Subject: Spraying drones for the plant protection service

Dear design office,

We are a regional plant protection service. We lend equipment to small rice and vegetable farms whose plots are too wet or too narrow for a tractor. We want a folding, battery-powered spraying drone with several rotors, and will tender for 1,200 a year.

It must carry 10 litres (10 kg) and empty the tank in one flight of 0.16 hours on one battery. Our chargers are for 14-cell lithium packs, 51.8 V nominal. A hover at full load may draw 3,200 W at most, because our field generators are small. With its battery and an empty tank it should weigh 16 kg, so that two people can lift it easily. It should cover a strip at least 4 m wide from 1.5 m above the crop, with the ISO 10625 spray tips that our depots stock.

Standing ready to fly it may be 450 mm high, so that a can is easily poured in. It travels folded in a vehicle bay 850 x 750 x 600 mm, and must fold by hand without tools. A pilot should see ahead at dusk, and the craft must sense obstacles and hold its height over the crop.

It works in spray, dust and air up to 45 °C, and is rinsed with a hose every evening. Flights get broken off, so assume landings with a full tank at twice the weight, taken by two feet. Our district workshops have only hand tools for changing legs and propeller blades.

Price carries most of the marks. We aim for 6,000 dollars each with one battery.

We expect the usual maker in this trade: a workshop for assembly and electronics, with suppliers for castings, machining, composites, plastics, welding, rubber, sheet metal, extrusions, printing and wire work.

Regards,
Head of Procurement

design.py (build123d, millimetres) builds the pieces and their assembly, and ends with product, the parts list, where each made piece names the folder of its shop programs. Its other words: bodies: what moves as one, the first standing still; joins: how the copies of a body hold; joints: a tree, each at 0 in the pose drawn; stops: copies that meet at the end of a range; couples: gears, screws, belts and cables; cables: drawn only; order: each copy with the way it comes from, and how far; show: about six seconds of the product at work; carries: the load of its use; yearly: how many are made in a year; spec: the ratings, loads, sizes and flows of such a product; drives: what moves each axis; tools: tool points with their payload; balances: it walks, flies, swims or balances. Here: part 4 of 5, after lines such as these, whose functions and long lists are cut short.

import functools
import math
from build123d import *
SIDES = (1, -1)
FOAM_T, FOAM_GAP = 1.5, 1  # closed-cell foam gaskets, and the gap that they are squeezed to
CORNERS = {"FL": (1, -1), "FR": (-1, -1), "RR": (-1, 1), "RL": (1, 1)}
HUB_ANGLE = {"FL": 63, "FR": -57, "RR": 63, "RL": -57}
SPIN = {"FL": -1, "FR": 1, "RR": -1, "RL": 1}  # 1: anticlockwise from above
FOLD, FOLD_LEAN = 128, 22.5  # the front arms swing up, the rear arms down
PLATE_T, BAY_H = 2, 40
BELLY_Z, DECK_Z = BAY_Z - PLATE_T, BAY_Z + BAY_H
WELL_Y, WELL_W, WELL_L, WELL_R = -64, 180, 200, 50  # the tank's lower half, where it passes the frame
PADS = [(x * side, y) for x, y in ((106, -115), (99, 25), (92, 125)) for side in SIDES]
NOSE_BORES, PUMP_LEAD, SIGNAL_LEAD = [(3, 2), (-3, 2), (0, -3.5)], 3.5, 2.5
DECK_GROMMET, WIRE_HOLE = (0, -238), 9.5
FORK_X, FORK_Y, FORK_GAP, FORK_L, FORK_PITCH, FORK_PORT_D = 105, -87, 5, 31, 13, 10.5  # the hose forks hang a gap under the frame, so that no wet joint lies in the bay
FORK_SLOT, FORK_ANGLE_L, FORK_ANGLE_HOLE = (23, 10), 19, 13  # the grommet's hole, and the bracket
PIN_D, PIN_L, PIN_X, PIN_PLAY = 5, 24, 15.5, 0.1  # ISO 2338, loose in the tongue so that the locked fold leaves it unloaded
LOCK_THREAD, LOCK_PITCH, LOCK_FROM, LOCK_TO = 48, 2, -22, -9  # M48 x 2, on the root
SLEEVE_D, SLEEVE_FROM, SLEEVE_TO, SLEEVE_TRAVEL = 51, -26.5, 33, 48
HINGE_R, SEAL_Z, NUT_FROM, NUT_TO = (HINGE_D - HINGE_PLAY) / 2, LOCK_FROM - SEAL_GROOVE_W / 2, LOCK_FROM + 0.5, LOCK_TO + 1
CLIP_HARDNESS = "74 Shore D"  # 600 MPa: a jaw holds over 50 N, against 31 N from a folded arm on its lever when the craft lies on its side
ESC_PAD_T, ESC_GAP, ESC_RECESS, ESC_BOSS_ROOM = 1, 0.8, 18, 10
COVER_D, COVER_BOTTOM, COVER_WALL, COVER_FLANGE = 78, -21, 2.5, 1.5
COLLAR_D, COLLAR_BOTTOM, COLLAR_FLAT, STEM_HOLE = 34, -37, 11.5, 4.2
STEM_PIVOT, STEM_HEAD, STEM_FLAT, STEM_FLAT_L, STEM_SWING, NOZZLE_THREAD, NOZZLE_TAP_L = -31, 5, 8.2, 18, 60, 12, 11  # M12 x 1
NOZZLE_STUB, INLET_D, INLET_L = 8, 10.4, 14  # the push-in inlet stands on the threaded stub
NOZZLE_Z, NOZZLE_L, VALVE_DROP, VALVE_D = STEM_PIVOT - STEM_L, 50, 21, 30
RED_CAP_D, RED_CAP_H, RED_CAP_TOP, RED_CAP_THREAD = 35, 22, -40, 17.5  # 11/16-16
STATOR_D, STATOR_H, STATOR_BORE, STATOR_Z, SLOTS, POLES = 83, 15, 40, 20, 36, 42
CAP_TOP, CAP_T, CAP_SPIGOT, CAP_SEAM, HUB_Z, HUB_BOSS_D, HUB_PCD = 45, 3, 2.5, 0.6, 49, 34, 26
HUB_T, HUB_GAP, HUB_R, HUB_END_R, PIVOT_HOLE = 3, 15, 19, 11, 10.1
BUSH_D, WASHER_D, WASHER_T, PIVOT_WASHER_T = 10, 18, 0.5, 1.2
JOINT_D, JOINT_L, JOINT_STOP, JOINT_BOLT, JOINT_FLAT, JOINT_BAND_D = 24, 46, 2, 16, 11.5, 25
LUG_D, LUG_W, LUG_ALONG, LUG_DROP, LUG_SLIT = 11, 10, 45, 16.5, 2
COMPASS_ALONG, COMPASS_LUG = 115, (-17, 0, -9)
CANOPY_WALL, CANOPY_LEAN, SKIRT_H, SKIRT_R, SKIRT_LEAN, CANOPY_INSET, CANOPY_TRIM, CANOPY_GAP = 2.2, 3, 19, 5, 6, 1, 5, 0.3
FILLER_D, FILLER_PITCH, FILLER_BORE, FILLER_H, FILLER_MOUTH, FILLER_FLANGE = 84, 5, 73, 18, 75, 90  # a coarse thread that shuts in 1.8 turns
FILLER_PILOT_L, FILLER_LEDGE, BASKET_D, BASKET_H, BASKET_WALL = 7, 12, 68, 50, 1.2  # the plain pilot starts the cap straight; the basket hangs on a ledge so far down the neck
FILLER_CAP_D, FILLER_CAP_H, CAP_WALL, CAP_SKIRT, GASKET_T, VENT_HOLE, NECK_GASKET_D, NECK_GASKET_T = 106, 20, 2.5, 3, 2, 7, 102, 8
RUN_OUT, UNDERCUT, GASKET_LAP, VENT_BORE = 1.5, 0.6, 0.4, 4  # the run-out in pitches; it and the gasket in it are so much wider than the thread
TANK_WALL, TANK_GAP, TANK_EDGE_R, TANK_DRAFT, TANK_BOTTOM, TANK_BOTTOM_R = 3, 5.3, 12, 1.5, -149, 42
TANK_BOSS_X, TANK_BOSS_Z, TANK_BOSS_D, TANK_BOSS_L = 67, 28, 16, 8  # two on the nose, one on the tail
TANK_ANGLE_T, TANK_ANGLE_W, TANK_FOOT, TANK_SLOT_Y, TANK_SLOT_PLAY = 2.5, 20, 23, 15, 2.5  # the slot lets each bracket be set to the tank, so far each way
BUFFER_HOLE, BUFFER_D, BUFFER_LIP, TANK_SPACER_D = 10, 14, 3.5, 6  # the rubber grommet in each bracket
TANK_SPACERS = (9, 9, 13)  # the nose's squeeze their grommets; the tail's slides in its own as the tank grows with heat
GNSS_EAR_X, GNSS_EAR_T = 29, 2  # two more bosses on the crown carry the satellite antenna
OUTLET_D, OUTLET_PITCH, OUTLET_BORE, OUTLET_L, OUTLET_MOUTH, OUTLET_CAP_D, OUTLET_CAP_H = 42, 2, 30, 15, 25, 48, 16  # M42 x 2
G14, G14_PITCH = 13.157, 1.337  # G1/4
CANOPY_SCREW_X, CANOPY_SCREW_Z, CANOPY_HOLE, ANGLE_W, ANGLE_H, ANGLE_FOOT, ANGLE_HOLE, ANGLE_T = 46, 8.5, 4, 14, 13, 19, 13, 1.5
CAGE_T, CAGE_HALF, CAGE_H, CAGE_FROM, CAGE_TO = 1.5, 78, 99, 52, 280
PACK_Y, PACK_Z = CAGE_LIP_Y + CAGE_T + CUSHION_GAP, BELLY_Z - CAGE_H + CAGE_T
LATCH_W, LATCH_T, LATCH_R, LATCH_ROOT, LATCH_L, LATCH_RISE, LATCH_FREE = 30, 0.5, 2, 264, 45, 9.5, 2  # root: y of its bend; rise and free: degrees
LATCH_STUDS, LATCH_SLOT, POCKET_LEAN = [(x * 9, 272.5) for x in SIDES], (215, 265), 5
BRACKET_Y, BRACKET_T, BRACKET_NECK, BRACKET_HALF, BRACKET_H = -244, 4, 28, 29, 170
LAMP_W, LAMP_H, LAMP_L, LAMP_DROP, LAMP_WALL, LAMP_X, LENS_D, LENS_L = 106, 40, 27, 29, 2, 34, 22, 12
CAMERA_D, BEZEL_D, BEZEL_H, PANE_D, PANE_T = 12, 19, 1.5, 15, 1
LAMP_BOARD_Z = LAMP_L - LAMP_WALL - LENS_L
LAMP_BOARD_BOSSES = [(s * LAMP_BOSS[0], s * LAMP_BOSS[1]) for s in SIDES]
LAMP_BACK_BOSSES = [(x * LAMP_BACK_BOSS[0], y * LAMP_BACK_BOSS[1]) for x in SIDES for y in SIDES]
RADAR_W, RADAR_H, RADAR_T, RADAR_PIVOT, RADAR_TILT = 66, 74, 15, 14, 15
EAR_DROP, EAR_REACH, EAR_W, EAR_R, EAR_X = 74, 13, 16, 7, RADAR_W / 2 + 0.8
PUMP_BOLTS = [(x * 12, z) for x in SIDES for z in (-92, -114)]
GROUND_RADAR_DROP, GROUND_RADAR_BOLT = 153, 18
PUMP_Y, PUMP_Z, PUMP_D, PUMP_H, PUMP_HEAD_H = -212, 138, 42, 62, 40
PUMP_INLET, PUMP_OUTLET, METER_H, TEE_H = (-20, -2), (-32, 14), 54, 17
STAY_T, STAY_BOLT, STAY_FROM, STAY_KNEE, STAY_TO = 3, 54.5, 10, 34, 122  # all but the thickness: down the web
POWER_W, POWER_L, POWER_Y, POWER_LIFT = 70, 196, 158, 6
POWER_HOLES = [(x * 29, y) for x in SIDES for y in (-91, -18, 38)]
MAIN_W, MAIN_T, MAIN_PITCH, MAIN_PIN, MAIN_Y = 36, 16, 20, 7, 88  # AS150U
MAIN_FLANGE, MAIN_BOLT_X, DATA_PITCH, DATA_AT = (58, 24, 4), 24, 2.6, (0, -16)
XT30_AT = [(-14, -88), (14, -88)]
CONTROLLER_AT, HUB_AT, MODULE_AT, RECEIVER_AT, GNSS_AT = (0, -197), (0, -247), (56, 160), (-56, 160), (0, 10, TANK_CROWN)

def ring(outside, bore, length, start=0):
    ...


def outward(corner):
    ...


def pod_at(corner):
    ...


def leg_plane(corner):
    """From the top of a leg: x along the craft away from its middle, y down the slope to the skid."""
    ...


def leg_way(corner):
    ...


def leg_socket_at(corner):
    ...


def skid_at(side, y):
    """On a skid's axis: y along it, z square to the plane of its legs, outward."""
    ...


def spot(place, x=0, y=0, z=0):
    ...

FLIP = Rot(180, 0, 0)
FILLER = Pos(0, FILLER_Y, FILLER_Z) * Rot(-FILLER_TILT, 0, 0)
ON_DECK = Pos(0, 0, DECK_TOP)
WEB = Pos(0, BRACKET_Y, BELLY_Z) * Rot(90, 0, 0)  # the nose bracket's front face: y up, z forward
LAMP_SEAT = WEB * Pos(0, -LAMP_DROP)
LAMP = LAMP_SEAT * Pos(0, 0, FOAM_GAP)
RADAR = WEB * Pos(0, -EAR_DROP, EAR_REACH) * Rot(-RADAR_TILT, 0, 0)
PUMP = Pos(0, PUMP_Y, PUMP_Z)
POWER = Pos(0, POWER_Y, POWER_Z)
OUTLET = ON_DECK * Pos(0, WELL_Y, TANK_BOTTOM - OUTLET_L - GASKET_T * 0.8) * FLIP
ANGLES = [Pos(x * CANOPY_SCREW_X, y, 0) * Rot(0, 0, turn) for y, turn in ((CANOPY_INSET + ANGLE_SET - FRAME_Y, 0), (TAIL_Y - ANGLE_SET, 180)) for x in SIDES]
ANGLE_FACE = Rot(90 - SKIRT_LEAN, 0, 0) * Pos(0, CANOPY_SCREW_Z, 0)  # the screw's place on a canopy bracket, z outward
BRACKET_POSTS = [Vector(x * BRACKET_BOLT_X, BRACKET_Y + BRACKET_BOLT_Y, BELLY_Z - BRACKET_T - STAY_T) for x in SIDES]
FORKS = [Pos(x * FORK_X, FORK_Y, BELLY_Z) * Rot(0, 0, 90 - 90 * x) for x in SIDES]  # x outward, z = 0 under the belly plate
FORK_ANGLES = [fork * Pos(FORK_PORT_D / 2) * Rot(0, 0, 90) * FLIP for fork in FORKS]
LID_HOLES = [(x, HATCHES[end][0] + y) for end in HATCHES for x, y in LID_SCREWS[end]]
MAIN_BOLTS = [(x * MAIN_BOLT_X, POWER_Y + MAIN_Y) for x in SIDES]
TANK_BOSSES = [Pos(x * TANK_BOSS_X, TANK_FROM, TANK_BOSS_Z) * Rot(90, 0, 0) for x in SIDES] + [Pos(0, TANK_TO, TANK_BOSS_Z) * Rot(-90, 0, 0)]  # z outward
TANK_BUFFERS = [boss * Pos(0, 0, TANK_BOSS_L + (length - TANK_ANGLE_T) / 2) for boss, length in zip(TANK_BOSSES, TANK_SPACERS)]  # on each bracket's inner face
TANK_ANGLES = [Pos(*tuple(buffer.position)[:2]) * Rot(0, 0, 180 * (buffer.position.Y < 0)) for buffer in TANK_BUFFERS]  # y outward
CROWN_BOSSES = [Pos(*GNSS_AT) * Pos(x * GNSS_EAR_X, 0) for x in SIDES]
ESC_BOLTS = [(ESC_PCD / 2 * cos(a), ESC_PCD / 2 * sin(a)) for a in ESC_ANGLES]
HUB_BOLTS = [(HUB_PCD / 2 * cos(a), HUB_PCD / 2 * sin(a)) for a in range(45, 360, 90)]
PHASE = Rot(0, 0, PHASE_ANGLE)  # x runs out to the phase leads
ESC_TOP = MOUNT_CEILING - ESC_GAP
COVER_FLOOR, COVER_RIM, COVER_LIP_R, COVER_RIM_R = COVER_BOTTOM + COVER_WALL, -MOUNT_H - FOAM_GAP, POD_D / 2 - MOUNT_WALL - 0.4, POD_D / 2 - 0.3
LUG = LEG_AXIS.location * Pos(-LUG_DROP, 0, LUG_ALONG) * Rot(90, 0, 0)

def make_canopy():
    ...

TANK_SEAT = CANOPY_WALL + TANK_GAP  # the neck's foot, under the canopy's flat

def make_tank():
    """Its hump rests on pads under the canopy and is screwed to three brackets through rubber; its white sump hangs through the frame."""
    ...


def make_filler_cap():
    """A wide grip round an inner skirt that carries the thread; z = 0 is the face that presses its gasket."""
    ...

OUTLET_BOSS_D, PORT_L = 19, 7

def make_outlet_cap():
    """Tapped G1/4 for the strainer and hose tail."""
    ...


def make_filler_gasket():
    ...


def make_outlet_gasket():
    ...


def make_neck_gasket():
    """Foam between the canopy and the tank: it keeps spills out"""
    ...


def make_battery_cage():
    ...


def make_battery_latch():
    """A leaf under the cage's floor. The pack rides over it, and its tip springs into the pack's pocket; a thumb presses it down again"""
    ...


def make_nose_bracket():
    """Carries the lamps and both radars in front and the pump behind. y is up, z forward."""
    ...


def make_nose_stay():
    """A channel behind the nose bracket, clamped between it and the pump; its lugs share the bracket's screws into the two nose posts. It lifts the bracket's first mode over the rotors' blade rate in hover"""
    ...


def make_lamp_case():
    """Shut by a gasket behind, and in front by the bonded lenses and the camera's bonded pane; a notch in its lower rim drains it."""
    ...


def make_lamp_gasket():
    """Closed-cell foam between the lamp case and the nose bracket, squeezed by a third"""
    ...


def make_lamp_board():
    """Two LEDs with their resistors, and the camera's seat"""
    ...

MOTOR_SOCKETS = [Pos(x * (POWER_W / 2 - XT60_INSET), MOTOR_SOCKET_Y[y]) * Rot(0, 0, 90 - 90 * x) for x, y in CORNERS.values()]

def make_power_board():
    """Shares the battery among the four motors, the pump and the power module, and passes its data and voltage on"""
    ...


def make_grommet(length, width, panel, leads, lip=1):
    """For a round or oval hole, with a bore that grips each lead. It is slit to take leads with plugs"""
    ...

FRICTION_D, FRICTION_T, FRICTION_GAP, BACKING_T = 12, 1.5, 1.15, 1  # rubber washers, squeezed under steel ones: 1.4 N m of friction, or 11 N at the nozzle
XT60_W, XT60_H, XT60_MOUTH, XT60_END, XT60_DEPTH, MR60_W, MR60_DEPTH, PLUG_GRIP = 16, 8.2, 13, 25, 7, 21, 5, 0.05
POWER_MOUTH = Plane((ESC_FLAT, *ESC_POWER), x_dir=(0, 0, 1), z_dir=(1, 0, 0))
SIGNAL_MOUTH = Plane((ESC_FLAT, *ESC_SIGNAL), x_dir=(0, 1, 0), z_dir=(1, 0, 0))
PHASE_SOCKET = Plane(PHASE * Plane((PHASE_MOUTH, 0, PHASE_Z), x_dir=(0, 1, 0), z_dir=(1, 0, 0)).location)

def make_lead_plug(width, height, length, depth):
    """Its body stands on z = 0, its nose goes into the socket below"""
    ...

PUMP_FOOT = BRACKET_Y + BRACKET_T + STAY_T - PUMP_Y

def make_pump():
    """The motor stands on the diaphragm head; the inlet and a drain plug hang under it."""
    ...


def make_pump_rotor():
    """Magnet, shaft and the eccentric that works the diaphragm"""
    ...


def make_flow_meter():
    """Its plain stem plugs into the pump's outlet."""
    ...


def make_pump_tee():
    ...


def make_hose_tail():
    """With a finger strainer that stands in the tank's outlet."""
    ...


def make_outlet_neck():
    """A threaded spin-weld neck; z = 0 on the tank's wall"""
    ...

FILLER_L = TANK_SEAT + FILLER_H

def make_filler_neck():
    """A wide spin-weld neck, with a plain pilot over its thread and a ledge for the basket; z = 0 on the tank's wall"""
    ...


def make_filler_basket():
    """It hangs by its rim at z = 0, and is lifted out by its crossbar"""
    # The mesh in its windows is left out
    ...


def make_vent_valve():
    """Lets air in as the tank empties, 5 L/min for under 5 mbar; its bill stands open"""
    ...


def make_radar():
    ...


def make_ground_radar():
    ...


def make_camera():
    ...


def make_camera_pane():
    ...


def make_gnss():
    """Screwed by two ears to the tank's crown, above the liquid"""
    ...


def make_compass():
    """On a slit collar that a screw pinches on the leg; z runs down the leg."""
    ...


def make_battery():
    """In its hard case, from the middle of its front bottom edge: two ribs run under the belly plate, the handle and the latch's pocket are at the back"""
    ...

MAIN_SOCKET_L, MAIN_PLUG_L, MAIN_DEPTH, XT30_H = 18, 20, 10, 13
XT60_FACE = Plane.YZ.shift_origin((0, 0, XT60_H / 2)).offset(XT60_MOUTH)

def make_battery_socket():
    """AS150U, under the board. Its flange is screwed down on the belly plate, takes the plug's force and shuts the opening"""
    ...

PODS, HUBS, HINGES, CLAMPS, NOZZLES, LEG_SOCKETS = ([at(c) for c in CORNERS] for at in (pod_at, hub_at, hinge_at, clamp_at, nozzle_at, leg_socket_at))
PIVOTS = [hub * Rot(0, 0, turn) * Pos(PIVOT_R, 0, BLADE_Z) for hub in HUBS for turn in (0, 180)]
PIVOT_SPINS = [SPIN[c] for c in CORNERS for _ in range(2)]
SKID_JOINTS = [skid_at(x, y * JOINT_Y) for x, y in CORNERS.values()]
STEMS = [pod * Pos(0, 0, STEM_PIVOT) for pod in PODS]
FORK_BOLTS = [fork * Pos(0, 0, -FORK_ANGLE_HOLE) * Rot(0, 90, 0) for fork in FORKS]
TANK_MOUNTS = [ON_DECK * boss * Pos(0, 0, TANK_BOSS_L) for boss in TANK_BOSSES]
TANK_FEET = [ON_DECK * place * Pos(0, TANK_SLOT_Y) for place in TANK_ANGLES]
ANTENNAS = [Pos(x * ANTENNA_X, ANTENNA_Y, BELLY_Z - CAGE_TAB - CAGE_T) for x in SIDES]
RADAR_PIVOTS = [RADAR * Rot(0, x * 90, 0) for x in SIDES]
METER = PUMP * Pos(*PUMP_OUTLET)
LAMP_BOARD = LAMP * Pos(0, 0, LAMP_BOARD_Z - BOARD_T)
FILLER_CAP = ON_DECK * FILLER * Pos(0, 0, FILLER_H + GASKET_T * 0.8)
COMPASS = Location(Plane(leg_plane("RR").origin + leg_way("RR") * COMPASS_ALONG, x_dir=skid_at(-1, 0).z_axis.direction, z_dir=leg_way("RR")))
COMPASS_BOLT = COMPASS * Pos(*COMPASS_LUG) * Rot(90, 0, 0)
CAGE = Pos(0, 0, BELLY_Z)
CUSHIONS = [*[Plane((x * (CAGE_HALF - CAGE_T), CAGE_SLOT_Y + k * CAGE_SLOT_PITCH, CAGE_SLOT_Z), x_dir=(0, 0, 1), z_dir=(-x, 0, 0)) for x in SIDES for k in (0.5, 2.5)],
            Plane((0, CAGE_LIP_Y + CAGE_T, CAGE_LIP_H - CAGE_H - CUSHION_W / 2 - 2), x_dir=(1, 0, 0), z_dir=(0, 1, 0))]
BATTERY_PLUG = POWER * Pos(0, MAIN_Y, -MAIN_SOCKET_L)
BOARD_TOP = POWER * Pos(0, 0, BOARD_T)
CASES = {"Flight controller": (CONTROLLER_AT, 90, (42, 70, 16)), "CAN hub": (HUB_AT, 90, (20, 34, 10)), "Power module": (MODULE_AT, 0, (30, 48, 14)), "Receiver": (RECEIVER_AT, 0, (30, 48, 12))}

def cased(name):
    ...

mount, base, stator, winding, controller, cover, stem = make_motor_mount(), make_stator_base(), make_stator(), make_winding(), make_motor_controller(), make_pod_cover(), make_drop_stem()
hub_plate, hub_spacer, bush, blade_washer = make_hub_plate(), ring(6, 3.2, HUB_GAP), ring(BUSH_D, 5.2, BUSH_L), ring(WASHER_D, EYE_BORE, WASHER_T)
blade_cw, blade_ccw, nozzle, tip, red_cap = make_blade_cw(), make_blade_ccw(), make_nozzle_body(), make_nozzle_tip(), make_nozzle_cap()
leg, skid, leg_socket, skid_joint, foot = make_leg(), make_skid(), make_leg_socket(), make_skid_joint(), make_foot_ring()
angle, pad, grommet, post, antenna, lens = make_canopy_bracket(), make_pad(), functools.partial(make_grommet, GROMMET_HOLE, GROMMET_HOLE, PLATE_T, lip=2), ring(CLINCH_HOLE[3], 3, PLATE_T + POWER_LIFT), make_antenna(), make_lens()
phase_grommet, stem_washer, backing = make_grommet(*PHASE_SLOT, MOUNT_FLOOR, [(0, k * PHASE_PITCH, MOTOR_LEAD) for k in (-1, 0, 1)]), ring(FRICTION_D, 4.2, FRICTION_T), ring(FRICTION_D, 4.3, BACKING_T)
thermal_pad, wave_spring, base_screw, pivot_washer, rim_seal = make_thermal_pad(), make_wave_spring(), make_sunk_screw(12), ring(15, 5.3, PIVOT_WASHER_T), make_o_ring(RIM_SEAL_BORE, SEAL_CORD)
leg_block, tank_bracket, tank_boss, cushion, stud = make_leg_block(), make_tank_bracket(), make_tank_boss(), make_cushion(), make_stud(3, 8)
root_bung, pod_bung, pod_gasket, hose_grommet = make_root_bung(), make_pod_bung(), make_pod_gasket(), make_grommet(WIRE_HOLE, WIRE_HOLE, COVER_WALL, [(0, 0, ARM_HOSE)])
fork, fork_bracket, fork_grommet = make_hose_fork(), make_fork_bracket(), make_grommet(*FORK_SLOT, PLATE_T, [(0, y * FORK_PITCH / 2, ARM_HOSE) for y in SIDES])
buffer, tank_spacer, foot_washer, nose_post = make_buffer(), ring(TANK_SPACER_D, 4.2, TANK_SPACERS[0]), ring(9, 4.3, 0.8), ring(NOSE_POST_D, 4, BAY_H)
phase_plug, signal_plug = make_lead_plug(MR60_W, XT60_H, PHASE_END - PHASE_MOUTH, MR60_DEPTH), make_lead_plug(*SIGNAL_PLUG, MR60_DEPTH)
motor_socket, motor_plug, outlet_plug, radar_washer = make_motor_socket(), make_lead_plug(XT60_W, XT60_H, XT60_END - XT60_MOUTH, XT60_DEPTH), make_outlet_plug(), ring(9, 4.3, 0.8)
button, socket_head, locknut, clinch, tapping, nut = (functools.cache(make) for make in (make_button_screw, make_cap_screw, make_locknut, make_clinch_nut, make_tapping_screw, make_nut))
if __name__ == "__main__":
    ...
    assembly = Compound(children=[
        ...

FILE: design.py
        *[place * Pos(x, y, HUB_Z + 2 * HUB_T + HUB_GAP) * socket_head(3, 30) for place in HUBS for x, y in HUB_BOLTS],  # Hub screw
        *[place * Pos(0, 0, HUB_GAP / 2 + HUB_T + PIVOT_WASHER_T) * button(5, 30) for place in PIVOTS],  # Blade bolt
        *[place * side * Pos(0, 0, HUB_GAP / 2 + HUB_T) * pivot_washer for place in PIVOTS for side in (FLIP, Pos())],  # Pivot washer
        *[place * FLIP * Pos(0, 0, HUB_GAP / 2 + HUB_T + PIVOT_WASHER_T) * locknut(5) for place in PIVOTS],  # Blade nut
        *[place * Pos(0, 0, -HUB_GAP / 2 - HUB_T) * bush for place in PIVOTS],  # Blade bush
        *[place * Pos(0, 0, z) * blade_washer for place in PIVOTS for z in (-HUB_GAP / 2, HUB_GAP / 2 - WASHER_T)],  # Blade washer
        *[place * blade_cw for place, spin in zip(PIVOTS, PIVOT_SPINS) if spin < 0],  # Blade CW
        *[place * blade_ccw for place, spin in zip(PIVOTS, PIVOT_SPINS) if spin > 0],  # Blade CCW
        *[place * controller for place in PODS],  # Motor controller
        *[place * Pos(0, 0, ESC_TOP + (ESC_GAP - ESC_PAD_T) / 2) * thermal_pad for place in PODS],  # Thermal pad
        *[place * PHASE_SOCKET.location * phase_plug for place in PODS],  # Phase plug
        *[place * POWER_MOUTH.location * motor_plug for place in PODS],  # Controller plug
        *[place * SIGNAL_MOUTH.location * signal_plug for place in PODS],  # Signal plug
        *[place * cover for place in PODS],  # Pod cover
        *[place * Pos(0, 0, COVER_RIM + (FOAM_GAP - FOAM_T) / 2) * pod_gasket for place in PODS],  # Pod gasket
        *[place * Pos(0, 0, COVER_BOTTOM) * hose_grommet for place in PODS],  # Hose grommet
        *[place * Pos(x, y, COVER_BOTTOM) * FLIP * button(3, 30) for place in PODS for x, y in ESC_BOLTS],  # Cover screw
        *[place * stem for place in STEMS],  # Drop stem
        *[place * Rot(side * 90, 0, 0) * Pos(0, 0, COLLAR_FLAT + (FRICTION_GAP - FRICTION_T) / 2) * stem_washer for place in STEMS for side in SIDES],  # Stem washer
        *[place * Rot(side * 90, 0, 0) * Pos(0, 0, COLLAR_FLAT + FRICTION_GAP) * backing for place in STEMS for side in SIDES],  # Backing washer
        *[place * Rot(side * 90, 0, 0) * Pos(0, 0, COLLAR_FLAT + FRICTION_GAP + BACKING_T) * button(4, 10) for place in STEMS for side in SIDES],  # Stem screw
        *[place * nozzle for place in NOZZLES],  # Nozzle body
        *[place * Pos(0, 0, -NOZZLE_L) * tip for place in NOZZLES],  # Nozzle tip
        *[place * red_cap for place in NOZZLES],  # Nozzle cap
        *[place * leg_socket for place in LEG_SOCKETS],  # Leg socket
        *[place * LUG * Pos(0, 0, LUG_W / 2) * button(4, 16) for place in LEG_SOCKETS],  # Leg bolt
        *[place * LUG * FLIP * Pos(0, 0, LUG_W / 2) * locknut(4) for place in LEG_SOCKETS],  # Leg nut
        *[leg_plane(c).location * leg for c in CORNERS],  # Leg
        *[skid_at(x, 0) * skid for x in SIDES],  # Skid
        *[place * skid_joint for place in SKID_JOINTS],  # Skid joint
        *[place * Rot(90, 0, 0) * foot for place in SKID_JOINTS],  # Foot ring
        *[place * Pos(0, y * JOINT_BOLT, JOINT_FLAT) * button(3, 30) for place in SKID_JOINTS for y in SIDES],  # Skid bolt
        *[place * FLIP * Pos(0, y * JOINT_BOLT, JOINT_FLAT) * locknut(3) for place in SKID_JOINTS for y in SIDES],  # Skid nut
        COMPASS * make_compass(),  # Compass-1
        COMPASS_BOLT * Pos(0, 0, LUG_W / 2) * button(3, 16),  # Compass screw-1
        COMPASS_BOLT * FLIP * Pos(0, 0, LUG_W / 2) * locknut(3),  # Compass nut-1
        CAGE * make_battery_cage(),  # Battery cage-1
        *[CAGE * place.location * cushion for place in CUSHIONS],  # Battery pad
        CAGE * make_battery_latch(),  # Battery latch-1
        *[Pos(x, y, PACK_Z) * FLIP * stud for x, y in LATCH_STUDS],  # Latch stud
        *[Pos(x, y, PACK_Z - CAGE_T - LATCH_T) * FLIP * locknut(3) for x, y in LATCH_STUDS],  # Latch nut
        *[place * antenna for place in ANTENNAS],  # Antenna
        *[place * Pos(0, 0, CAGE_T) * nut(6.35, 8, 2) for place in ANTENNAS],  # Antenna nut
        Pos(0, PACK_Y, PACK_Z) * make_battery(),  # Battery-1

        BATTERY_PLUG * FLIP * make_lead_plug(MAIN_W, MAIN_T, MAIN_PLUG_L, MAIN_DEPTH),  # Battery plug-1
        POWER * make_power_board(),  # Power board-1
        *[Pos(x, y + POWER_Y, BELLY_Z) * post for x, y in POWER_HOLES],  # Board post
        *[BOARD_TOP * Pos(x, y) * button(3, 6) for x, y in POWER_HOLES],  # Board screw
        POWER * Pos(0, MAIN_Y) * make_battery_socket(),  # Battery socket-1
        *[Pos(x, y, BELLY_Z) * FLIP * button(3, 6) for x, y in MAIN_BOLTS],  # Socket screw
        *[BOARD_TOP * place * motor_socket for place in MOTOR_SOCKETS],  # Motor socket
        *[BOARD_TOP * place * XT60_FACE.location * motor_plug for place in MOTOR_SOCKETS],  # Motor plug
        *[BOARD_TOP * Pos(x, y) * outlet_plug for x, y in XT30_AT],  # Outlet plug
        cased("Flight controller"),  # Flight controller-1
        cased("CAN hub"),  # CAN hub-1
        cased("Power module"),  # Power module-1
        cased("Receiver"),  # Receiver-1
        ON_DECK * Pos(*GNSS_AT) * make_gnss(),  # Satellite antenna-1
        *[ON_DECK * place * Pos(0, 0, TANK_BOSS_L + GNSS_EAR_T) * button(4, 8) for place in CROWN_BOSSES],  # Satellite screw
        WEB * make_nose_bracket(),  # Nose bracket-1
        WEB * make_nose_stay(),  # Nose stay-1
        *[Pos(post) * FLIP * button(4, 20) for post in BRACKET_POSTS],  # Nose screw
        WEB * Pos(0, -STAY_BOLT) * button(4, 14),  # Stay screw-1
        WEB * Pos(0, -STAY_BOLT, -BRACKET_T - STAY_T) * FLIP * locknut(4),  # Stay nut-1
        LAMP_SEAT * Pos(-LAMP_X, 0, -BRACKET_T) * make_grommet(WIRE_HOLE, WIRE_HOLE, BRACKET_T, [(0, 0, SIGNAL_LEAD)], lip=0.6),  # Lamp grommet-1
        LAMP_SEAT * Pos(0, 0, (FOAM_GAP - FOAM_T) / 2) * make_lamp_gasket(),  # Lamp gasket-1
        LAMP * make_lamp_case(),  # Lamp case-1
        LAMP_BOARD * make_lamp_board(),  # Lamp board-1
        *[LAMP * Pos(x * LAMP_X, 0, LAMP_BOARD_Z) * lens for x in SIDES],  # Lens
        LAMP * Pos(0, 0, LAMP_BOARD_Z) * make_camera(),  # Camera-1
        LAMP * Pos(0, 0, LAMP_L + BEZEL_H) * make_camera_pane(),  # Camera pane-1
        *[LAMP_BOARD * Pos(x, y) * FLIP * tapping(9.5) for x, y in LAMP_BOARD_BOSSES],  # Lamp board screw
        *[LAMP_SEAT * Pos(x, y, -BRACKET_T) * FLIP * tapping(13) for x, y in LAMP_BACK_BOSSES],  # Lamp screw
        RADAR * make_radar(),  # Radar-1
        *[place * Pos(0, 0, z) * radar_washer for place in RADAR_PIVOTS for z in (RADAR_W / 2, EAR_X + BRACKET_T)],  # Radar washer
        *[place * Pos(0, 0, EAR_X + BRACKET_T + 0.8) * button(4, 12) for place in RADAR_PIVOTS],  # Radar screw
        WEB * Pos(0, -GROUND_RADAR_DROP) * make_ground_radar(),  # Ground radar-1
        *[WEB * Pos(x * GROUND_RADAR_BOLT, -GROUND_RADAR_DROP, -BRACKET_T) * FLIP * button(3, 10) for x in SIDES],  # Ground radar screw
        PUMP * make_pump(),  # Pump-1
        PUMP * make_pump_rotor(),  # Pump rotor-1
        *[WEB * Pos(x, z) * button(4, 14) for x, z in PUMP_BOLTS],  # Pump screw
        METER * make_flow_meter(),  # Flow meter-1
        METER * Pos(0, 0, METER_H) * make_pump_tee(),  # Pump tee-1
        *[place * Pos(0, 0, -FORK_GAP) * fork for place in FORKS],  # Hose fork
        *[place * fork_grommet for place in FORKS],  # Fork grommet
        *[place * fork_bracket for place in FORK_ANGLES],  # Fork bracket
        *[place * Pos(0, FORK_ANGLE_HOLE, -PLATE_T) * stud for place in FORK_ANGLES],  # Fork stud
        *[place * Pos(0, 0, FORK_PORT_D / 2 + ANGLE_T) * button(3, 20) for place in FORK_BOLTS],  # Fork screw
        *[place * locknut(3) for place in [*[bolt * FLIP * Pos(0, 0, FORK_PORT_D / 2) for bolt in FORK_BOLTS], *[place * Pos(0, FORK_ANGLE_HOLE, ANGLE_T) for place in FORK_ANGLES]]],  # Fork nut
        *[ON_DECK * Pos(x, y) * FLIP * pad for x, y in PADS],  # Tank pad
        ON_DECK * make_tank(),  # Tank-1
        *[ON_DECK * place * tank_boss for place in TANK_BOSSES + CROWN_BOSSES],  # Tank boss
        *[ON_DECK * place * tank_bracket for place in TANK_ANGLES],  # Tank bracket
        *[place * Pos(0, 0, -PLATE_T) * FLIP * clinch(4) for place in TANK_FEET],  # Tank nut
        *[place * Pos(0, 0, TANK_ANGLE_T) * foot_washer for place in TANK_FEET],  # Tank bracket washer
        *[place * Pos(0, 0, TANK_ANGLE_T + 0.8) * button(4, 8) for place in TANK_FEET],  # Tank bracket screw
        *[ON_DECK * place * buffer for place in TANK_BUFFERS],  # Tank grommet
        *[place * tank_spacer for place in TANK_MOUNTS[:2]],  # Tank spacer
        TANK_MOUNTS[2] * ring(TANK_SPACER_D, 4.2, TANK_SPACERS[2]),  # Tail spacer-1
        *[place * Pos(0, 0, length) * backing for place, length in zip(TANK_MOUNTS, TANK_SPACERS)],  # Tank washer
        *[place * Pos(0, 0, TANK_SPACERS[0] + BACKING_T) * button(4, 16) for place in TANK_MOUNTS[:2]],  # Tank screw
        TANK_MOUNTS[2] * Pos(0, 0, TANK_SPACERS[2] + BACKING_T) * button(4, 20),  # Tail screw-1
        ON_DECK * FILLER * Pos(0, 0, -TANK_SEAT) * make_filler_neck(),  # Filler neck-1
        ON_DECK * FILLER * Pos(0, 0, FILLER_H - FILLER_LEDGE) * make_filler_basket(),  # Filler basket-1
        ON_DECK * Pos(0, WELL_Y, TANK_BOTTOM) * FLIP * make_outlet_neck(),  # Outlet neck-1
        OUTLET * make_outlet_cap(),  # Outlet cap-1
        OUTLET * Pos(0, 0, -GASKET_T * 0.9) * make_outlet_gasket(),  # Outlet gasket-1
        OUTLET * Pos(0, 0, PORT_L) * make_hose_tail(),  # Hose tail-1
        ON_DECK * FILLER * Pos(0, 0, -CANOPY_WALL - (TANK_GAP + NECK_GASKET_T) / 2) * make_neck_gasket(),  # Neck gasket-1
        FILLER_CAP * make_filler_cap(),  # Filler cap-1
        FILLER_CAP * Pos(0, 0, -GASKET_T * 0.9) * make_filler_gasket(),  # Filler gasket-1
        FILLER_CAP * make_vent_valve(),  # Vent valve-1
        ON_DECK * make_canopy(),  # Canopy-1
        *[ON_DECK * place * angle for place in ANGLES],  # Canopy bracket
        *[ON_DECK * place * seat * clinch(3) for seat in (Pos(0, ANGLE_HOLE, -PLATE_T) * FLIP, ANGLE_FACE * Pos(0, 0, -ANGLE_T) * FLIP) for place in ANGLES],  # Canopy nut
        *[ON_DECK * place * seat * button(3, 8) for seat in (Pos(0, ANGLE_HOLE, ANGLE_T), ANGLE_FACE * Pos(0, 0, CANOPY_WALL)) for place in ANGLES],  # Canopy screw
    ])


# ---------------------------------------------------------------- the product
def copies(name, count, first=1):
    return [f"{name}-{k}" for k in range(first, first + count)]


def of(corner, name, each=1):
    """The copies of a piece that belong to one corner."""
    return copies(name, each, list(CORNERS).index(corner) * each + 1)


def one(corner, name):
    return of(corner, name)[0]


def blades(corner):
    return copies("Blade CCW" if SPIN[corner] > 0 else "Blade CW", 2, 1 if corner[0] == "F" else 3)


def thread(male, d, pitch, start, end):
    start, end = ((0, 0, p) if isinstance(p, (int, float)) else p for p in (start, end))
    return {"male": male, "d": d, "pitch": pitch, "from": list(start), "to": list(end)}


def made(name, material, finish, **more):
    return {name: {"folder": name.lower().replace(" ", "_"), "material": material, "finish": finish, **more}}


def unit(name, finish, material, grams, **more):
    return {"bought": name, "finish": finish, "material": material, "grams": grams, **more}


def screw(name):
    return {"bought": name, "finish": "blackened steel", "material": "stainless steel 304"}


BLACK, PAINTED, ANODISED, YELLOW, WHITE = "#1c1c1e plastic", "#1a1a1c paint", "#1a1a1c anodised aluminium", "#f8cf10 plastic", "#fbfbf8 plastic"
ALLOY, SHEET, NYLON = "aluminium 6061-T6", "aluminium 5052-H32", "PA6-GF30"
MOTOR = "wound stator 83 x 15, 36 slots, 100 rpm/V, 51.8 V 60 A"
PUMP_NAME = "brushless motor 48 V (100 V max) 60 W with driver, on a diaphragm pump head of 5 L/min with a 10 mm push-in outlet"

pieces = {
    **made("Belly plate", ALLOY, ANODISED), **made("Deck plate", ALLOY, ANODISED), **made("Frame rim", NYLON, BLACK), **made("Tank guide", "PA6", BLACK), **made("Arm clip", "TPU", BLACK, hardness=CLIP_HARDNESS),
    **made("Tail lid", SHEET, ANODISED), **made("Nose lid", SHEET, ANODISED), **made("Tail gasket", "foam", "black rubber"), **made("Nose gasket", "foam", "black rubber"),
    **made("Root saddle", "aluminium 6063-T6", ANODISED), **made("Root cap", "aluminium 6063-T6", ANODISED), **made("Leg block", "aluminium 6063-T6", ANODISED),
    **made("Hinge root", ALLOY, ANODISED, threads=[thread(True, LOCK_THREAD, LOCK_PITCH, LOCK_TO, LOCK_FROM)]), **made("Hinge tongue", ALLOY, ANODISED),
    **made("Lock sleeve", ALLOY, ANODISED, threads=[thread(False, LOCK_THREAD, LOCK_PITCH, NUT_FROM, NUT_TO)]),
    **made("Motor mount", "aluminium A380", PAINTED), **made("Stator base", ALLOY, ANODISED), **made("Rotor cap", ALLOY, ANODISED), **made("Rotor yoke", "mild steel S235", PAINTED),
    **made("Rotor shaft", "stainless steel 420", "stainless steel"), **made("Bearing spacer", ALLOY, "aluminium"), **made("Hub plate", ALLOY, ANODISED),
    **made("Blade CW", NYLON, "#2a2a2c plastic"), **made("Blade CCW", NYLON, "#2a2a2c plastic"),
    **made("Pod cover", NYLON, BLACK), **made("Drop stem", ALLOY, ANODISED), **made("Thermal pad", "silicone", "#8c96a0 rubber"),
    **made("Pod gasket", "foam", "black rubber"), **made("Pod bung", "rubber EPDM", "black rubber"), **made("Root bung", "rubber EPDM", "black rubber"),
    **made("Lamp gasket", "foam", "black rubber"), **made("Fork bracket", SHEET, ANODISED),
    **made("Leg socket", NYLON, BLACK), **made("Leg", ALLOY, ANODISED), **made("Skid", ALLOY, "#48484c anodised aluminium"), **made("Skid joint", NYLON, BLACK), **made("Foot ring", "rubber EPDM", "black rubber"),
    **made("Battery cage", SHEET, "aluminium"), **made("Nose bracket", SHEET, ANODISED), **made("Canopy bracket", SHEET, "aluminium"), **made("Lamp case", "ASA", "#343438 plastic"),
    **made("Battery latch", "stainless spring steel 301", "stainless steel", flexible=True), **made("Nose stay", SHEET, ANODISED), **made("Tank bracket", SHEET, "aluminium"),
    **made("Lamp board", "FR4", "white plastic"), **made("Power board", "FR4", "black plastic"), **made("Canopy", "ASA", YELLOW),
    **made("Tank", "HDPE", WHITE),
    **made("Filler cap", "PP", BLACK, threads=[thread(False, FILLER_D, FILLER_PITCH, CAP_WALL - FILLER_CAP_H, -RUN_OUT * FILLER_PITCH)]),
    **made("Outlet cap", "PP", BLACK, threads=[thread(False, OUTLET_D, OUTLET_PITCH, CAP_WALL - OUTLET_CAP_H, -RUN_OUT * OUTLET_PITCH)]),
    **made("Filler gasket", "rubber FKM", "black rubber"), **made("Outlet gasket", "rubber FKM", "black rubber"), **made("Neck gasket", "foam", "black rubber"),
    "Arm tube": unit("roll-wrapped carbon fibre tube 40 x 36, 321 long, drilled, with an insulating glass ply inside and outside", "#2c2c2f plastic", "carbon fibre", 120),
    "Stator": unit(MOTOR, "steel", "electrical steel M270-35A", 215), "Winding": unit(MOTOR, "copper", "copper", 125),
    "Magnet ring": unit("rotor magnet ring 87 x 83.8 x 16, 42 poles, N45SH", "chrome", "neodymium", 42),
    "Bearing outer ring": {"bought": "BEARING 6001"}, "Bearing inner ring": {"bought": "BEARING 6001"},
    "Wave spring": unit("wave spring washer 27.6 x 23 x 0.4 for a 6001 bearing, 2.0 high when free, 60 N at 1.2", "steel", "spring steel", 0.6, flexible=True),
    "Motor controller": unit("potted FOC motor controller 14S 51.8 V (100 V max) 100 A, in an aluminium case", "#3a3d44 paint", "aluminium", 95),
    "Phase plug": unit("MR60 three-pole plug, 60 A", YELLOW, "PA6", 5), "Controller plug": unit("XT60 plug, 60 A", YELLOW, "PA6", 4), "Signal plug": unit("sealed signal plug, 3 poles", BLACK, "PA6", 0.5),
    "Nozzle body": unit("nozzle body with 6 mm push-in inlet, 100 mesh strainer and 0.5 bar anti-drip valve, M12x1 to 11/16-16", BLACK, "acetal (POM)", 28,
                        threads=[thread(True, NOZZLE_THREAD, 1, NOZZLE_STUB, 0), thread(True, RED_CAP_THREAD, 1.588, -NOZZLE_L, RED_CAP_TOP)]),
    "Nozzle tip": unit("flat fan spray tip 110-01, 0.39 L/min at 3 bar", "#f07818 plastic", "acetal (POM)", 2),
    "Nozzle cap": unit("nozzle cap 11/16-16", "#ee1620 plastic", "acetal (POM)", 9, threads=[thread(False, RED_CAP_THREAD, 1.588, RED_CAP_TOP, -NOZZLE_L - 2)]),
    "Pump": unit(PUMP_NAME, BLACK, "PA6-GF30", 330, threads=[thread(False, 4, 0.7, (x, PUMP_FOOT, BELLY_Z + z - PUMP_Z), (x, PUMP_FOOT + 9, BELLY_Z + z - PUMP_Z)) for x, z in PUMP_BOLTS]),
    "Pump rotor": unit(PUMP_NAME, "steel", "steel", 60),
    "Flow meter": unit("Hall flow meter, 10 mm stem to G1/4, 0.3 to 6 L/min, 5 V 0.1 W", BLACK, "acetal (POM)", 30, threads=[thread(False, G14, G14_PITCH, METER_H, METER_H - 10)]),
    "Pump tee": unit("push-in branch tee G1/4 to 8 mm, with sealing ring", BLACK, "acetal (POM)", 12, threads=[thread(True, G14, G14_PITCH, -8, 0)]),
    "Hose fork": unit("push-in Y fitting 8 mm to twice 6 mm, with a mounting hole", BLACK, "acetal (POM)", 9),
    "Hose tail": unit("barbed hose tail G1/4 for 12 mm hose, with sealing ring and strainer", WHITE, "PP", 4, threads=[thread(True, G14, G14_PITCH, -9, 0)]),
    "Filler neck": unit("spin-weld tank neck with an 84 x 5 thread", WHITE, "HDPE", 32, threads=[thread(True, FILLER_D, FILLER_PITCH, FILLER_L - FILLER_PILOT_L, 3)]),
    "Filler basket": unit("filler strainer basket 68 x 50, 30 mesh", WHITE, "PP", 12),
    "Outlet neck": unit("spin-weld tank neck M42x2", WHITE, "HDPE", 12, threads=[thread(True, OUTLET_D, OUTLET_PITCH, OUTLET_L - 2, 2)]),
    "Tank boss": unit("spin-weld boss 16 x 8 with a blind M4 stainless insert", WHITE, "HDPE", 3, threads=[thread(False, 4, 0.7, TANK_BOSS_L, 0.8)]),
    "Vent valve": unit("duckbill vent valve with a 4 mm passage, for a 7 mm hole", "black rubber", "silicone", 0.5),
    "Radar": unit("24 GHz obstacle radar, CAN, 12 V 2 W, IP67", "#404042 plastic", "PC", 95, threads=[thread(False, 4, 0.7, (x * RADAR_W / 2, 0, 0), (x * (RADAR_W / 2 - 9), 0, 0)) for x in SIDES]),
    "Ground radar": unit("24 GHz terrain radar, CAN, 12 V 1.5 W, IP67", "#303033 plastic", "PC", 65, threads=[thread(False, 3, 0.5, (x * GROUND_RADAR_BOLT, 0, 0), (x * GROUND_RADAR_BOLT, 0, 8)) for x in SIDES]),
    "Lens": unit("LED collimator lens 22 mm, 30 deg", "#fffbd0 plastic", "PC", 3),
    "Camera": unit("board camera 14 x 14, 120 deg, 12 V 0.6 W", "black plastic", "PC", 4), "Camera pane": unit("round glass window 15 x 1", "clear", "glass", 0.4),
    "Flight controller": unit("agricultural flight controller with gyroscopes, accelerometers and barometer, 5 V 3 W", "#2b2d33 paint", "aluminium", 85),
    "CAN hub": unit("CAN hub, 4 ports, 12 V", "#2b2d33 plastic", "ABS", 10),
    "Power module": unit("power module 51.8 V (100 V max) to 12 V 3 A and 5 V 3 A, 3 W loss", "#8a1c1c paint", "aluminium", 40),
    "Receiver": unit("2.4 GHz radio and video receiver, 12 V 2 W", "#2b2d33 plastic", "ABS", 22),
    "Satellite antenna": unit("GNSS receiver with patch antenna, 5 V 0.3 W", "#2b2d33 plastic", "ABS", 22),
    "Compass": unit("compass and status lamp on a pinch collar for 18 mm tube, 5 V 0.3 W", BLACK, "PA6", 20),
    "Antenna": unit("2.4 GHz whip antenna, SMA bulkhead 1/4-36", "black rubber", "TPU", 12, threads=[thread(True, 6.35, 0.706, 8, 0)]),
    "Antenna nut": unit("SMA nut 1/4-36", "brass", "brass", 0.4, threads=[thread(False, 6.35, 0.706, 0, 2)]),
    "Battery": unit("lithium polymer battery pack in a hard case, 14S 51.8 V 10 Ah 25 C, with protection board, fuse, thermistor and CAN charge gauge", "#3a3a3e plastic", "PC-ABS V0", 3700),
    "Battery plug": unit("AS150U anti-spark plug with 4 signal pins, 150 A, 280 A for 10 s", YELLOW, "PA6", 22),
    "Battery socket": unit("AS150U flanged socket with 4 signal pins, 150 A, 280 A for 10 s", YELLOW, "PA6", 22,
                           threads=[thread(False, 3, 0.5, (x * MAIN_BOLT_X, 0, -POWER_LIFT), (x * MAIN_BOLT_X, 0, MAIN_FLANGE[2] - POWER_LIFT)) for x in SIDES]),
    "Motor socket": unit("XT60PW board socket, 60 A", YELLOW, "PA6", 4), "Motor plug": unit("XT60 plug, 60 A", YELLOW, "PA6", 4),
    "Outlet plug": unit("XT30 board socket with plug, 15 A", YELLOW, "PA6", 2),
    "Battery pad": unit("self-adhesive foam pad 50 x 16 x 2 with a slip film", "black rubber", "foam", 0.4),
    "Standoff": unit("hexagon standoff M4 x 40, female both ends", ANODISED, "aluminium", 3.3, threads=[thread(False, 4, 0.7, 0, 14), thread(False, 4, 0.7, BAY_H, BAY_H - 14)]),
    "Nose post": unit("round standoff 16 x 40, M4 female both ends", ANODISED, "aluminium", 20, threads=[thread(False, 4, 0.7, 0, 14), thread(False, 4, 0.7, BAY_H, BAY_H - 14)]),
    "Hub spacer": unit("spacer 6 x 3.2 x 15", "aluminium", "aluminium", 0.8), "Blade bush": unit("spacer bush 10 x 5.2 x 20.5", "stainless steel", "stainless steel 304", 9.3),
    "Pivot washer": unit("ISO 7093 large washer M5", "blackened steel", "stainless steel 304", 1.5), "Tank washer": unit("ISO 7093 large washer M4", "blackened steel", "stainless steel 304", 0.8),
    "Tank spacer": unit("spacer 6 x 4.2 x 9", "stainless steel", "stainless steel 304", 1), "Tail spacer": unit("spacer 6 x 4.2 x 13", "stainless steel", "stainless steel 304", 1.5),
    "Tank grommet": unit("anti-vibration grommet 14 x 6 x 9.5 for a 10 mm hole, 50 Shore A", "black rubber", "rubber EPDM", 1.1),
    "Rim strip": unit("self-adhesive closed-cell foam strip 3.5 x 1.5, 1.5 m", "black rubber", "foam", 1.2), "Guide strip": unit("self-adhesive closed-cell foam strip 3.5 x 1.5, 0.72 m", "black rubber", "foam", 0.6),
    "Shaft washer": unit("ISO 7093 large washer M5", "stainless steel", "stainless steel 304", 1.5), "Backing washer": unit("ISO 7093 large washer M4", "blackened steel", "stainless steel 304", 0.8),
    **{name: unit(f"slit rubber grommet for {size}", "black rubber", "rubber EPDM", grams) for name, size, grams in (
        ("Grommet", "three 2.5 mm leads in a 16 mm hole", 1.5), ("Pump grommet", "three mixed leads in a 16 mm hole", 1.5), ("Antenna grommet", "one lead in a 16 mm hole", 1.6), ("Compass grommet", "two leads in a 16 mm hole", 1.6),
        ("Deck grommet", "a 2 mm lead in a 9.5 mm hole", 0.5), ("Lamp grommet", "a 2.5 mm lead in a 9.5 mm hole", 0.6), ("Phase grommet", "three 4.5 mm leads in a 22 x 9 slot", 1.2),
        ("Hose grommet", "a 6 mm hose in a 9.5 mm hole", 0.4), ("Fork grommet", "two 6 mm hoses in a 23 x 10 slot", 1.1))},
    "Root seal": {"bought": "ORING 45x2", "material": "rubber NBR"}, "Rim seal": {"bought": "ORING 29x2", "material": "rubber NBR"},
    "Tank pad": {"bought": "FOOT 16x8"}, "Hinge pin": {"bought": "ISO2338 5x24", "material": "stainless steel 304"},
    "Root dowel": {"bought": "ISO2338 4x8", "material": "stainless steel 304"}, "Blade washer": unit("acetal thrust washer 18 x 10.2 x 0.5", BLACK, "acetal (POM)", 0.1), "Radar washer": {"bought": "NYLON M4", "finish": BLACK},
    "Stem washer": unit("rubber washer 12 x 4.2 x 1.5, 70 Shore A", "black rubber", "rubber EPDM", 0.2),
    "Tank nut": {"bought": "CLINCH M4"}, "Canopy nut": {"bought": "CLINCH M3"}, "Lid nut": {"bought": "CLINCH M3"}, "Board post": {"bought": "STANDOFF M3x8"},
    "Latch stud": {"bought": "STUD M3x8", "material": "stainless steel 304"}, "Fork stud": {"bought": "STUD M3x8", "material": "stainless steel 304"},
    "Canopy screw": {"bought": "ISO7380 M3x8", "finish": "stainless steel", "material": "stainless steel 304"},
    **{name: screw(size) for name, size in {
        "Clip bolt": "ISO7380 M4x20", "Clip nut": "ISO10511 M4", "Belly screw": "ISO7380 M4x12", "Deck screw": "ISO7380 M4x8", "Clamp bolt": "ISO7380 M4x35", "Mount screw": "ISO4762 M4x20",
        "Base screw": "ISO10642 M4x12", "Shaft screw": "ISO7380 M5x10", "Hub screw": "ISO4762 M3x30", "Blade bolt": "ISO7380 M5x30", "Blade nut": "ISO10511 M5", "Cover screw": "ISO7380 M3x30",
        "Leg bolt": "ISO7380 M4x16", "Leg nut": "ISO10511 M4", "Skid bolt": "ISO7380 M3x30", "Skid nut": "ISO10511 M3", "Board screw": "ISO7380 M3x6", "Lamp board screw": "TAPPING 2.9x9.5",
        "Lamp screw": "TAPPING 2.9x13", "Radar screw": "ISO7380 M4x12", "Ground radar screw": "ISO7380 M3x10", "Pump screw": "ISO7380 M4x14", "Stem screw": "ISO7380 M4x10",
        "Tube screw": "ISO4762 M3x5", "Key screw": "ISO7380 M4x8", "Nose screw": "ISO7380 M4x20", "Lid screw": "ISO7380 M3x6", "Socket screw": "ISO7380 M3x6", "Latch nut": "ISO10511 M3",
        "Fork screw": "ISO7380 M3x20", "Fork nut": "ISO10511 M3", "Tank screw": "ISO7380 M4x16", "Tail screw": "ISO7380 M4x20", "Tank bracket washer": "ISO7089 M4",
        "Satellite screw": "ISO7380 M4x8", "Tank bracket screw": "ISO7380 M4x8", "Compass screw": "ISO7380 M3x16", "Compass nut": "ISO10511 M3", "Stay screw": "ISO7380 M4x14", "Stay nut": "ISO10511 M4"}.items()},
}

ON_ARM = {"Hinge tongue": 1, "Arm tube": 1, "Motor mount": 1, "Mount screw": 2, "Stator base": 1, "Base screw": 4, "Stator": 1, "Winding": 1, "Bearing outer ring": 2, "Motor controller": 1,
          "Phase grommet": 1, "Pod cover": 1, "Cover screw": 3, "Tube screw": 2, "Key screw": 1, "Wave spring": 1, "Thermal pad": 1, "Phase plug": 1, "Controller plug": 1, "Signal plug": 1,
          "Pod bung": 1, "Pod gasket": 1, "Hose grommet": 1}
ON_STEM = {"Drop stem": 1, "Stem screw": 2, "Stem washer": 2, "Backing washer": 2, "Nozzle body": 1, "Nozzle tip": 1, "Nozzle cap": 1}
ON_ROTOR = {"Rotor shaft": 1, "Rotor cap": 1, "Rotor yoke": 1, "Magnet ring": 1, "Bearing inner ring": 2, "Bearing spacer": 1, "Shaft washer": 1, "Shaft screw": 1, "Hub plate": 2, "Hub spacer": 4,
            "Hub screw": 4, "Blade bolt": 2, "Blade nut": 2, "Blade bush": 2, "Blade washer": 4, "Pivot washer": 4}
UP, DOWN, FORE, AFT = (0, 0, 1), (0, 0, -1), (0, -1, 0), (0, 1, 0)
UNLOCKED = 360 * SLEEVE_TRAVEL / LOCK_PITCH
BLADE_SWING, PARKED_ASIDE, RADAR_RANGE = 99, 10, (-15, 6)  # a blade swings until its shank meets a hub spacer


def way(place, x=0, y=0, z=1):
    return spot(place, x, y, z) - place.position


def parked(corner):
    """The rotor square to its arm, with both blades folded back along the arm and a little to its outer side."""
    turn = (math.degrees(math.atan2(outward(corner).X, -outward(corner).Y)) - HUB_ANGLE[corner] + 90) % 360 - 90
    side = -1 if turn > 90 else 1
    return {f"rotor {corner}": round(turn - 90 + 90 * side - PARKED_ASIDE * math.prod(CORNERS[corner]), 1), f"blade {corner} a": 90 * side, f"blade {corner} b": -90 * side}


def freed(corner):
    """What is set before an arm folds."""
    return {f"lock {corner}.turn": UNLOCKED, f"stem {corner}": STEM_SWING, **parked(corner)}


bodies, joints, couples, stops, drives, joins = {"frame": ["Belly plate-1"]}, [], [], [], [], []

for c, hinge, pod, pivots in zip(CORNERS, HINGES, PODS, zip(PIVOTS[::2], PIVOTS[1::2])):
    clip_name = "Arm clip-1" if CORNERS[c][0] > 0 else "Arm clip-2"
    bodies |= {f"arm {c}": [copy for name, each in ON_ARM.items() for copy in of(c, name, each)], f"sleeve {c}": of(c, "Lock sleeve"),
               f"stem {c}": [copy for name, each in ON_STEM.items() for copy in of(c, name, each)],
               f"rotor {c}": [copy for name, each in ON_ROTOR.items() for copy in of(c, name, each)], f"blade {c} a": blades(c)[:1], f"blade {c} b": blades(c)[1:]}
    joints += [
        {"name": f"fold {c}", "type": "hinge", "on": "frame", "moves": f"arm {c}", "at": spot(hinge, PIN_X), "axis": way(hinge, 0, 1, 0), "range": [0, FOLD],
         "after": freed(c), "holds_by": [one(c, "Lock sleeve"), one(c, "Hinge root")]},
        {"name": f"lock {c}", "type": "turn-slide", "on": f"arm {c}", "moves": f"sleeve {c}", "at": hinge.position, "axis": outward(c), "range": {"slide": [0, SLEEVE_TRAVEL], "turn": [0, UNLOCKED]}},
        {"name": f"stem {c}", "type": "hinge", "on": f"arm {c}", "moves": f"stem {c}", "at": spot(pod, z=STEM_PIVOT), "axis": way(pod, 0, -1, 0), "range": [0, STEM_SWING],
         "holds_by": [of(c, "Stem washer", 2)[0], one(c, "Pod cover")]},
        {"name": f"rotor {c}", "type": "hinge", "on": f"arm {c}", "moves": f"rotor {c}", "at": spot(pod, z=STATOR_Z), "axis": UP},
        *[{"name": f"blade {c} {ab}", "type": "hinge", "on": f"rotor {c}", "moves": f"blade {c} {ab}", "at": pivot.position, "axis": UP, "range": [-BLADE_SWING, BLADE_SWING], "holds_by": [washer, copy]}
          for ab, pivot, washer, copy in zip("ab", pivots, of(c, "Blade washer", 4)[1::2], blades(c))]]
    # The sleeve rides on the arm and screws on the root: seven turns free its thread, and it slides the rest of the way without turning
    couples += [{"follows": f"lock {c}.slide", "drive": f"lock {c}.turn", "ratio": LOCK_PITCH / 360, "between": [one(c, "Lock sleeve"), one(c, "Hinge root")]}]
    stops += [{"joint": f"fold {c}", "at": 0, "between": [one(c, "Hinge tongue"), one(c, "Hinge root")]}, {"joint": f"fold {c}", "at": FOLD, "between": [one(c, "Arm tube"), clip_name]},
              {"joint": f"lock {c}.slide", "at": 0, "between": [one(c, "Lock sleeve"), one(c, "Hinge tongue")]},
              {"joint": f"lock {c}.slide", "at": SLEEVE_TRAVEL, "between": [one(c, "Lock sleeve"), of(c, "Tube screw", 2)[0]]},
              *[{"joint": f"stem {c}", "at": at, "between": [one(c, "Drop stem"), one(c, "Pod cover")]} for at in (0, STEM_SWING)]]
    drives += [{"joint": f"rotor {c}", "by": [one(c, "Stator"), one(c, "Magnet ring")], "rated": 3.3, "peak": 5.7, "speed": 5180 * 6, "brake": False}]  # 0.095 N m/A at 35 and 60 A; 4,000 rpm and 146 N with the propeller
    joins += [[one(c, a), one(c, b), how] for a, b, how in (
        ("Hinge pin", "Hinge root", "press"), ("Root dowel", "Root cap", "press"), ("Hinge tongue", "Arm tube", "glue"), ("Motor mount", "Arm tube", "clamp"),
        ("Stator", "Stator base", "glue"), ("Rotor shaft", "Rotor cap", "press"), ("Rotor yoke", "Rotor cap", "glue"), ("Magnet ring", "Rotor yoke", "glue"), ("Leg socket", "Leg", "clamp"),
        ("Root bung", "Hinge root", "press"), ("Pod bung", "Arm tube", "press"))]
    joins += [[of(c, "Bearing outer ring", 2)[0], one(c, "Stator base"), "press"]] + [[copy, one(c, "Rotor shaft"), "press"] for copy in of(c, "Bearing inner ring", 2)]
    joins += [[one(c, f"{name} plug"), one(c, "Motor controller"), "press"] for name in ("Phase", "Controller", "Signal")]  # held by their contact springs
    # Threadlocker, which every other screw in metal without a locknut takes too, except those of deck, lids, tank and canopy, which have a nylon patch and are used again
    joins += [[copy, one(c, host), "glue"] for name, each, host in (("Hub screw", 4, "Rotor cap"), ("Shaft screw", 1, "Rotor shaft"), ("Stem screw", 2, "Drop stem")) for copy in of(c, name, each)]
bodies |= {"pump rotor": ["Pump rotor-1"], "radar": ["Radar-1", *copies("Radar screw", 2), *copies("Radar washer", 4)]}
joints += [{"name": "pump", "type": "hinge", "on": "frame", "moves": "pump rotor", "at": PUMP.position, "axis": UP},
           {"name": "radar", "type": "hinge", "on": "frame", "moves": "radar", "at": RADAR.position, "axis": (-1, 0, 0), "range": RADAR_RANGE, "holds_by": ["Radar washer-1", "Nose bracket-1"]}]
drives += [{"joint": "pump", "by": ["Pump-1", "Pump rotor-1"], "rated": 0.15, "peak": 0.3, "speed": 3000 * 6, "brake": False}]
# Self-clinching: the sheet flows into a groove under each knurl
joins += [[copy, "Belly plate-1", "press"] for copy in copies("Fork stud", 2) + copies("Board post", 6)] + [[copy, "Battery cage-1", "press"] for copy in copies("Latch stud", 2)]
joins += [[copy, "Deck plate-1", "press"] for copy in copies("Canopy nut", 4) + copies("Tank nut", 3) + copies("Lid nut", len(LID_HOLES))]
joins += [[nut_name, bracket, "press"] for nut_name, bracket in zip(copies("Canopy nut", 4, 5), copies("Canopy bracket", 4))]
# Double-sided foam tape, damping gel tape under the flight controller, and the pads' and strips' own adhesive
joins += [[f"{name}-1", "Belly plate-1", "glue"] for name in CASES] + [[copy, "Deck plate-1", "glue"] for copy in ["Rim strip-1", "Guide strip-1", *copies("Tank pad", len(PADS))]]
joins += [[copy, "Battery cage-1", "glue"] for copy in copies("Battery pad", len(CUSHIONS))]
# A bead of silicone sealant seals the bay's floor; the deck is only screwed down
joins += [[copy, "Belly plate-1", "glue"] for copy in ["Tank guide-1", *copies("Frame rim", 2)]]
joins += [[copy, "Power board-1", "solder"] for copy in ["Battery socket-1", *copies("Motor socket", 4), *copies("Outlet plug", 2)]]
joins += [[f"{name} plug-{k}", f"{name} socket-{k}", "press"] for name, count in (("Battery", 1), ("Motor", 4)) for k in range(1, count + 1)]  # held by their contact springs, and pulled by hand
joins += [["Camera-1", "Lamp board-1", "solder"], ["Compass-1", "Leg-3", "clamp"], ["Battery-1", "Battery latch-1", "snap"], ["Filler basket-1", "Filler neck-1", "rests"]]
joins += [["Flow meter-1", "Pump-1", "press"]]  # gripped by the collet and O-ring of the push-in port
joins += [[copy, "Lamp case-1", "glue"] for copy in ["Camera pane-1", *copies("Lens", 2)]] + [[copy, "Tank-1", "weld"] for copy in ["Filler neck-1", "Outlet neck-1", *copies("Tank boss", len(TANK_BOSSES + CROWN_BOSSES))]]


def put(names, source, travel, **more):
    return {"put": [names] if isinstance(names, str) else names, "from": source, "travel": travel, **more}


def first(*names):
    return {"put": list(names)}


def group(name, *parts):
    return {"group": name, "steps": list(parts)}


def bearing(corner, k):
    return [of(corner, "Bearing outer ring", 2)[k], of(corner, "Bearing inner ring", 2)[k]]


def arm_steps(c, hinge):
    return [group(f"arm {c}", first(one(c, "Hinge root")), put(of(c, "Root seal"), outward(c), 32), put(of(c, "Rim seal"), -outward(c), 45), put(of(c, "Hinge tongue"), outward(c), 25),
                  put(of(c, "Hinge pin"), way(hinge, 0, 1, 0), 35), put(of(c, "Arm tube"), outward(c), 62), put(of(c, "Lock sleeve"), outward(c), 385),
                  *[put(copy, way(pod_at(c), 0, -side, 0), 6) for copy, side in zip(of(c, "Tube screw", 2), SIDES)], put(of(c, "Root bung"), -outward(c), 14)),
            put(f"@arm {c}", outward(c), 50), group(f"root cap {c}", first(one(c, "Root cap")), put(of(c, "Root dowel"), UP, 10)), put(f"@root cap {c}", UP, 45), put(of(c, "Clamp bolt", 4), DOWN, 36)]


def pod_steps(c):
    """The arm's leads are plugged in and their bung is set in the socket; then the open pod goes on its tube, and the hose is fed through cover and stem into the nozzle."""
    pod = pod_at(c)
    return [group(f"bell {c}", first(one(c, "Rotor cap")), put(of(c, "Rotor shaft"), UP, 45), put(of(c, "Rotor yoke"), DOWN, 30), put(of(c, "Magnet ring"), DOWN, 30)),
            group(f"motor {c}", first(one(c, "Stator base")), put(bearing(c, 0), DOWN, 10), put(of(c, "Bearing spacer"), UP, 22), put(of(c, "Wave spring"), UP, 11), put(bearing(c, 1), UP, 10),
                  put([one(c, "Stator"), one(c, "Winding")], UP, 22), put(f"@bell {c}", UP, 32), put(of(c, "Shaft washer"), DOWN, 5), put(of(c, "Shaft screw"), DOWN, 12)),
            group(f"pod {c}", first(one(c, "Motor mount")), put(of(c, "Phase grommet"), UP, 10), put(f"@motor {c}", UP, 25), put(of(c, "Base screw", 4), DOWN, 32), put(of(c, "Thermal pad"), DOWN, 20),
                  put(of(c, "Motor controller"), DOWN, 30), {"put": of(c, "Phase plug"), "path": [way(pod * PHASE, MR60_DEPTH + 0.2, 0, 0), (0, 0, -15)]},
                  *[{"put": of(c, name), "path": [way(pod, XT60_DEPTH + 0.2, 0, 0), (0, 0, -32)]} for name in ("Controller plug", "Signal plug")], put(of(c, "Pod bung"), -outward(c), 52)),
            put(f"@pod {c}", outward(c), 52), put(of(c, "Key screw"), way(pod, 0, -1, 0), 9), put(of(c, "Mount screw", 2), UP, 22),
            group(f"cover {c}", first(one(c, "Pod cover")), put(of(c, "Hose grommet"), UP, 8), put(of(c, "Pod gasket"), UP, 8), put(of(c, "Drop stem"), DOWN, 16),
                  *[put(copy, way(pod, 0, -side, 0), 30) for name in ("Stem washer", "Backing washer", "Stem screw") for copy, side in zip(of(c, name, 2), SIDES)]),
            put(f"@cover {c}", DOWN, 20), put(of(c, "Cover screw", 3), DOWN, 32),
            group(f"nozzle {c}", first(one(c, "Nozzle body")), put(of(c, "Nozzle tip"), DOWN, 10), put(of(c, "Nozzle cap"), DOWN, 24)), put(f"@nozzle {c}", DOWN, 24)]


def propeller_steps(c):
    plates, washers, seats = of(c, "Hub plate", 2), of(c, "Blade washer", 4), of(c, "Pivot washer", 4)
    return [group(f"propeller {c}", first(plates[1]), put(seats[1::2], UP, 10), put(of(c, "Blade bolt", 2), UP, 31), put(of(c, "Blade bush", 2), DOWN, 31), put(washers[1::2], DOWN, 31), put(blades(c), DOWN, 31),
                  put(washers[::2], DOWN, 31), put(of(c, "Hub spacer", 4), DOWN, 15), put(plates[0], DOWN, 12), put(seats[::2], DOWN, 10), put(of(c, "Blade nut", 2), DOWN, 10)),
            put(f"@propeller {c}", UP, 15), put(of(c, "Hub screw", 4), UP, 31)]


def gear_steps(side, skid_name, corners):
    parts = [first(skid_name)]
    for c in corners:
        along, across = (0, CORNERS[c][1], 0), way(skid_at(side, 0))
        parts += [put(of(c, "Skid joint"), along, 25), put(of(c, "Foot ring"), along, 35), put(of(c, "Leg"), along, 25), put(of(c, "Skid bolt", 2), across, 32), put(of(c, "Skid nut", 2), -across, 8),
                  *[put("Compass-1", -leg_way(c), COMPASS_ALONG + 5), put("Compass screw-1", way(COMPASS_BOLT), 18), put("Compass nut-1", -way(COMPASS_BOLT), 8)] * (c == "RR"),
                  put(of(c, "Leg socket"), -leg_way(c), 42), put(of(c, "Leg bolt"), way(leg_socket_at(c) * LUG), 18), put(of(c, "Leg nut"), -way(leg_socket_at(c) * LUG), 8)]
    return [group(f"gear {skid_name}", *parts), put(f"@gear {skid_name}", (side, 0, -0.5), 120), put([copy for c in corners for copy in of(c, "Belly screw", 3)], DOWN, 25)]


def fork_steps(k, place):
    out = way(place, 1, 0, 0)
    return [group(f"fork {k}", first(f"Fork bracket-{k}"), put(f"Hose fork-{k}", -out, 10), put(f"Fork screw-{k}", out, 21), put(f"Fork nut-{k}", -out, 10)),
            put(f"@fork {k}", DOWN, 10), put(f"Fork nut-{k + 2}", DOWN, 8)]


def tank_mount_steps(k, spacer, bolt):
    """The bracket is screwed to the tank first, so that its foot finds its own place on the deck."""
    out = way(TANK_BOSSES[k - 1])
    return [group(f"tank mount {k}", first(f"Tank bracket-{k}"), put(f"Tank grommet-{k}", out, 12), put(spacer, out, 15)), put(f"@tank mount {k}", UP, 40),
            put(f"Tank washer-{k}", out, 5), put(bolt, out, 21), put(f"Tank bracket washer-{k}", UP, 5), put(f"Tank bracket screw-{k}", UP, 9)]


NECK = way(FILLER)
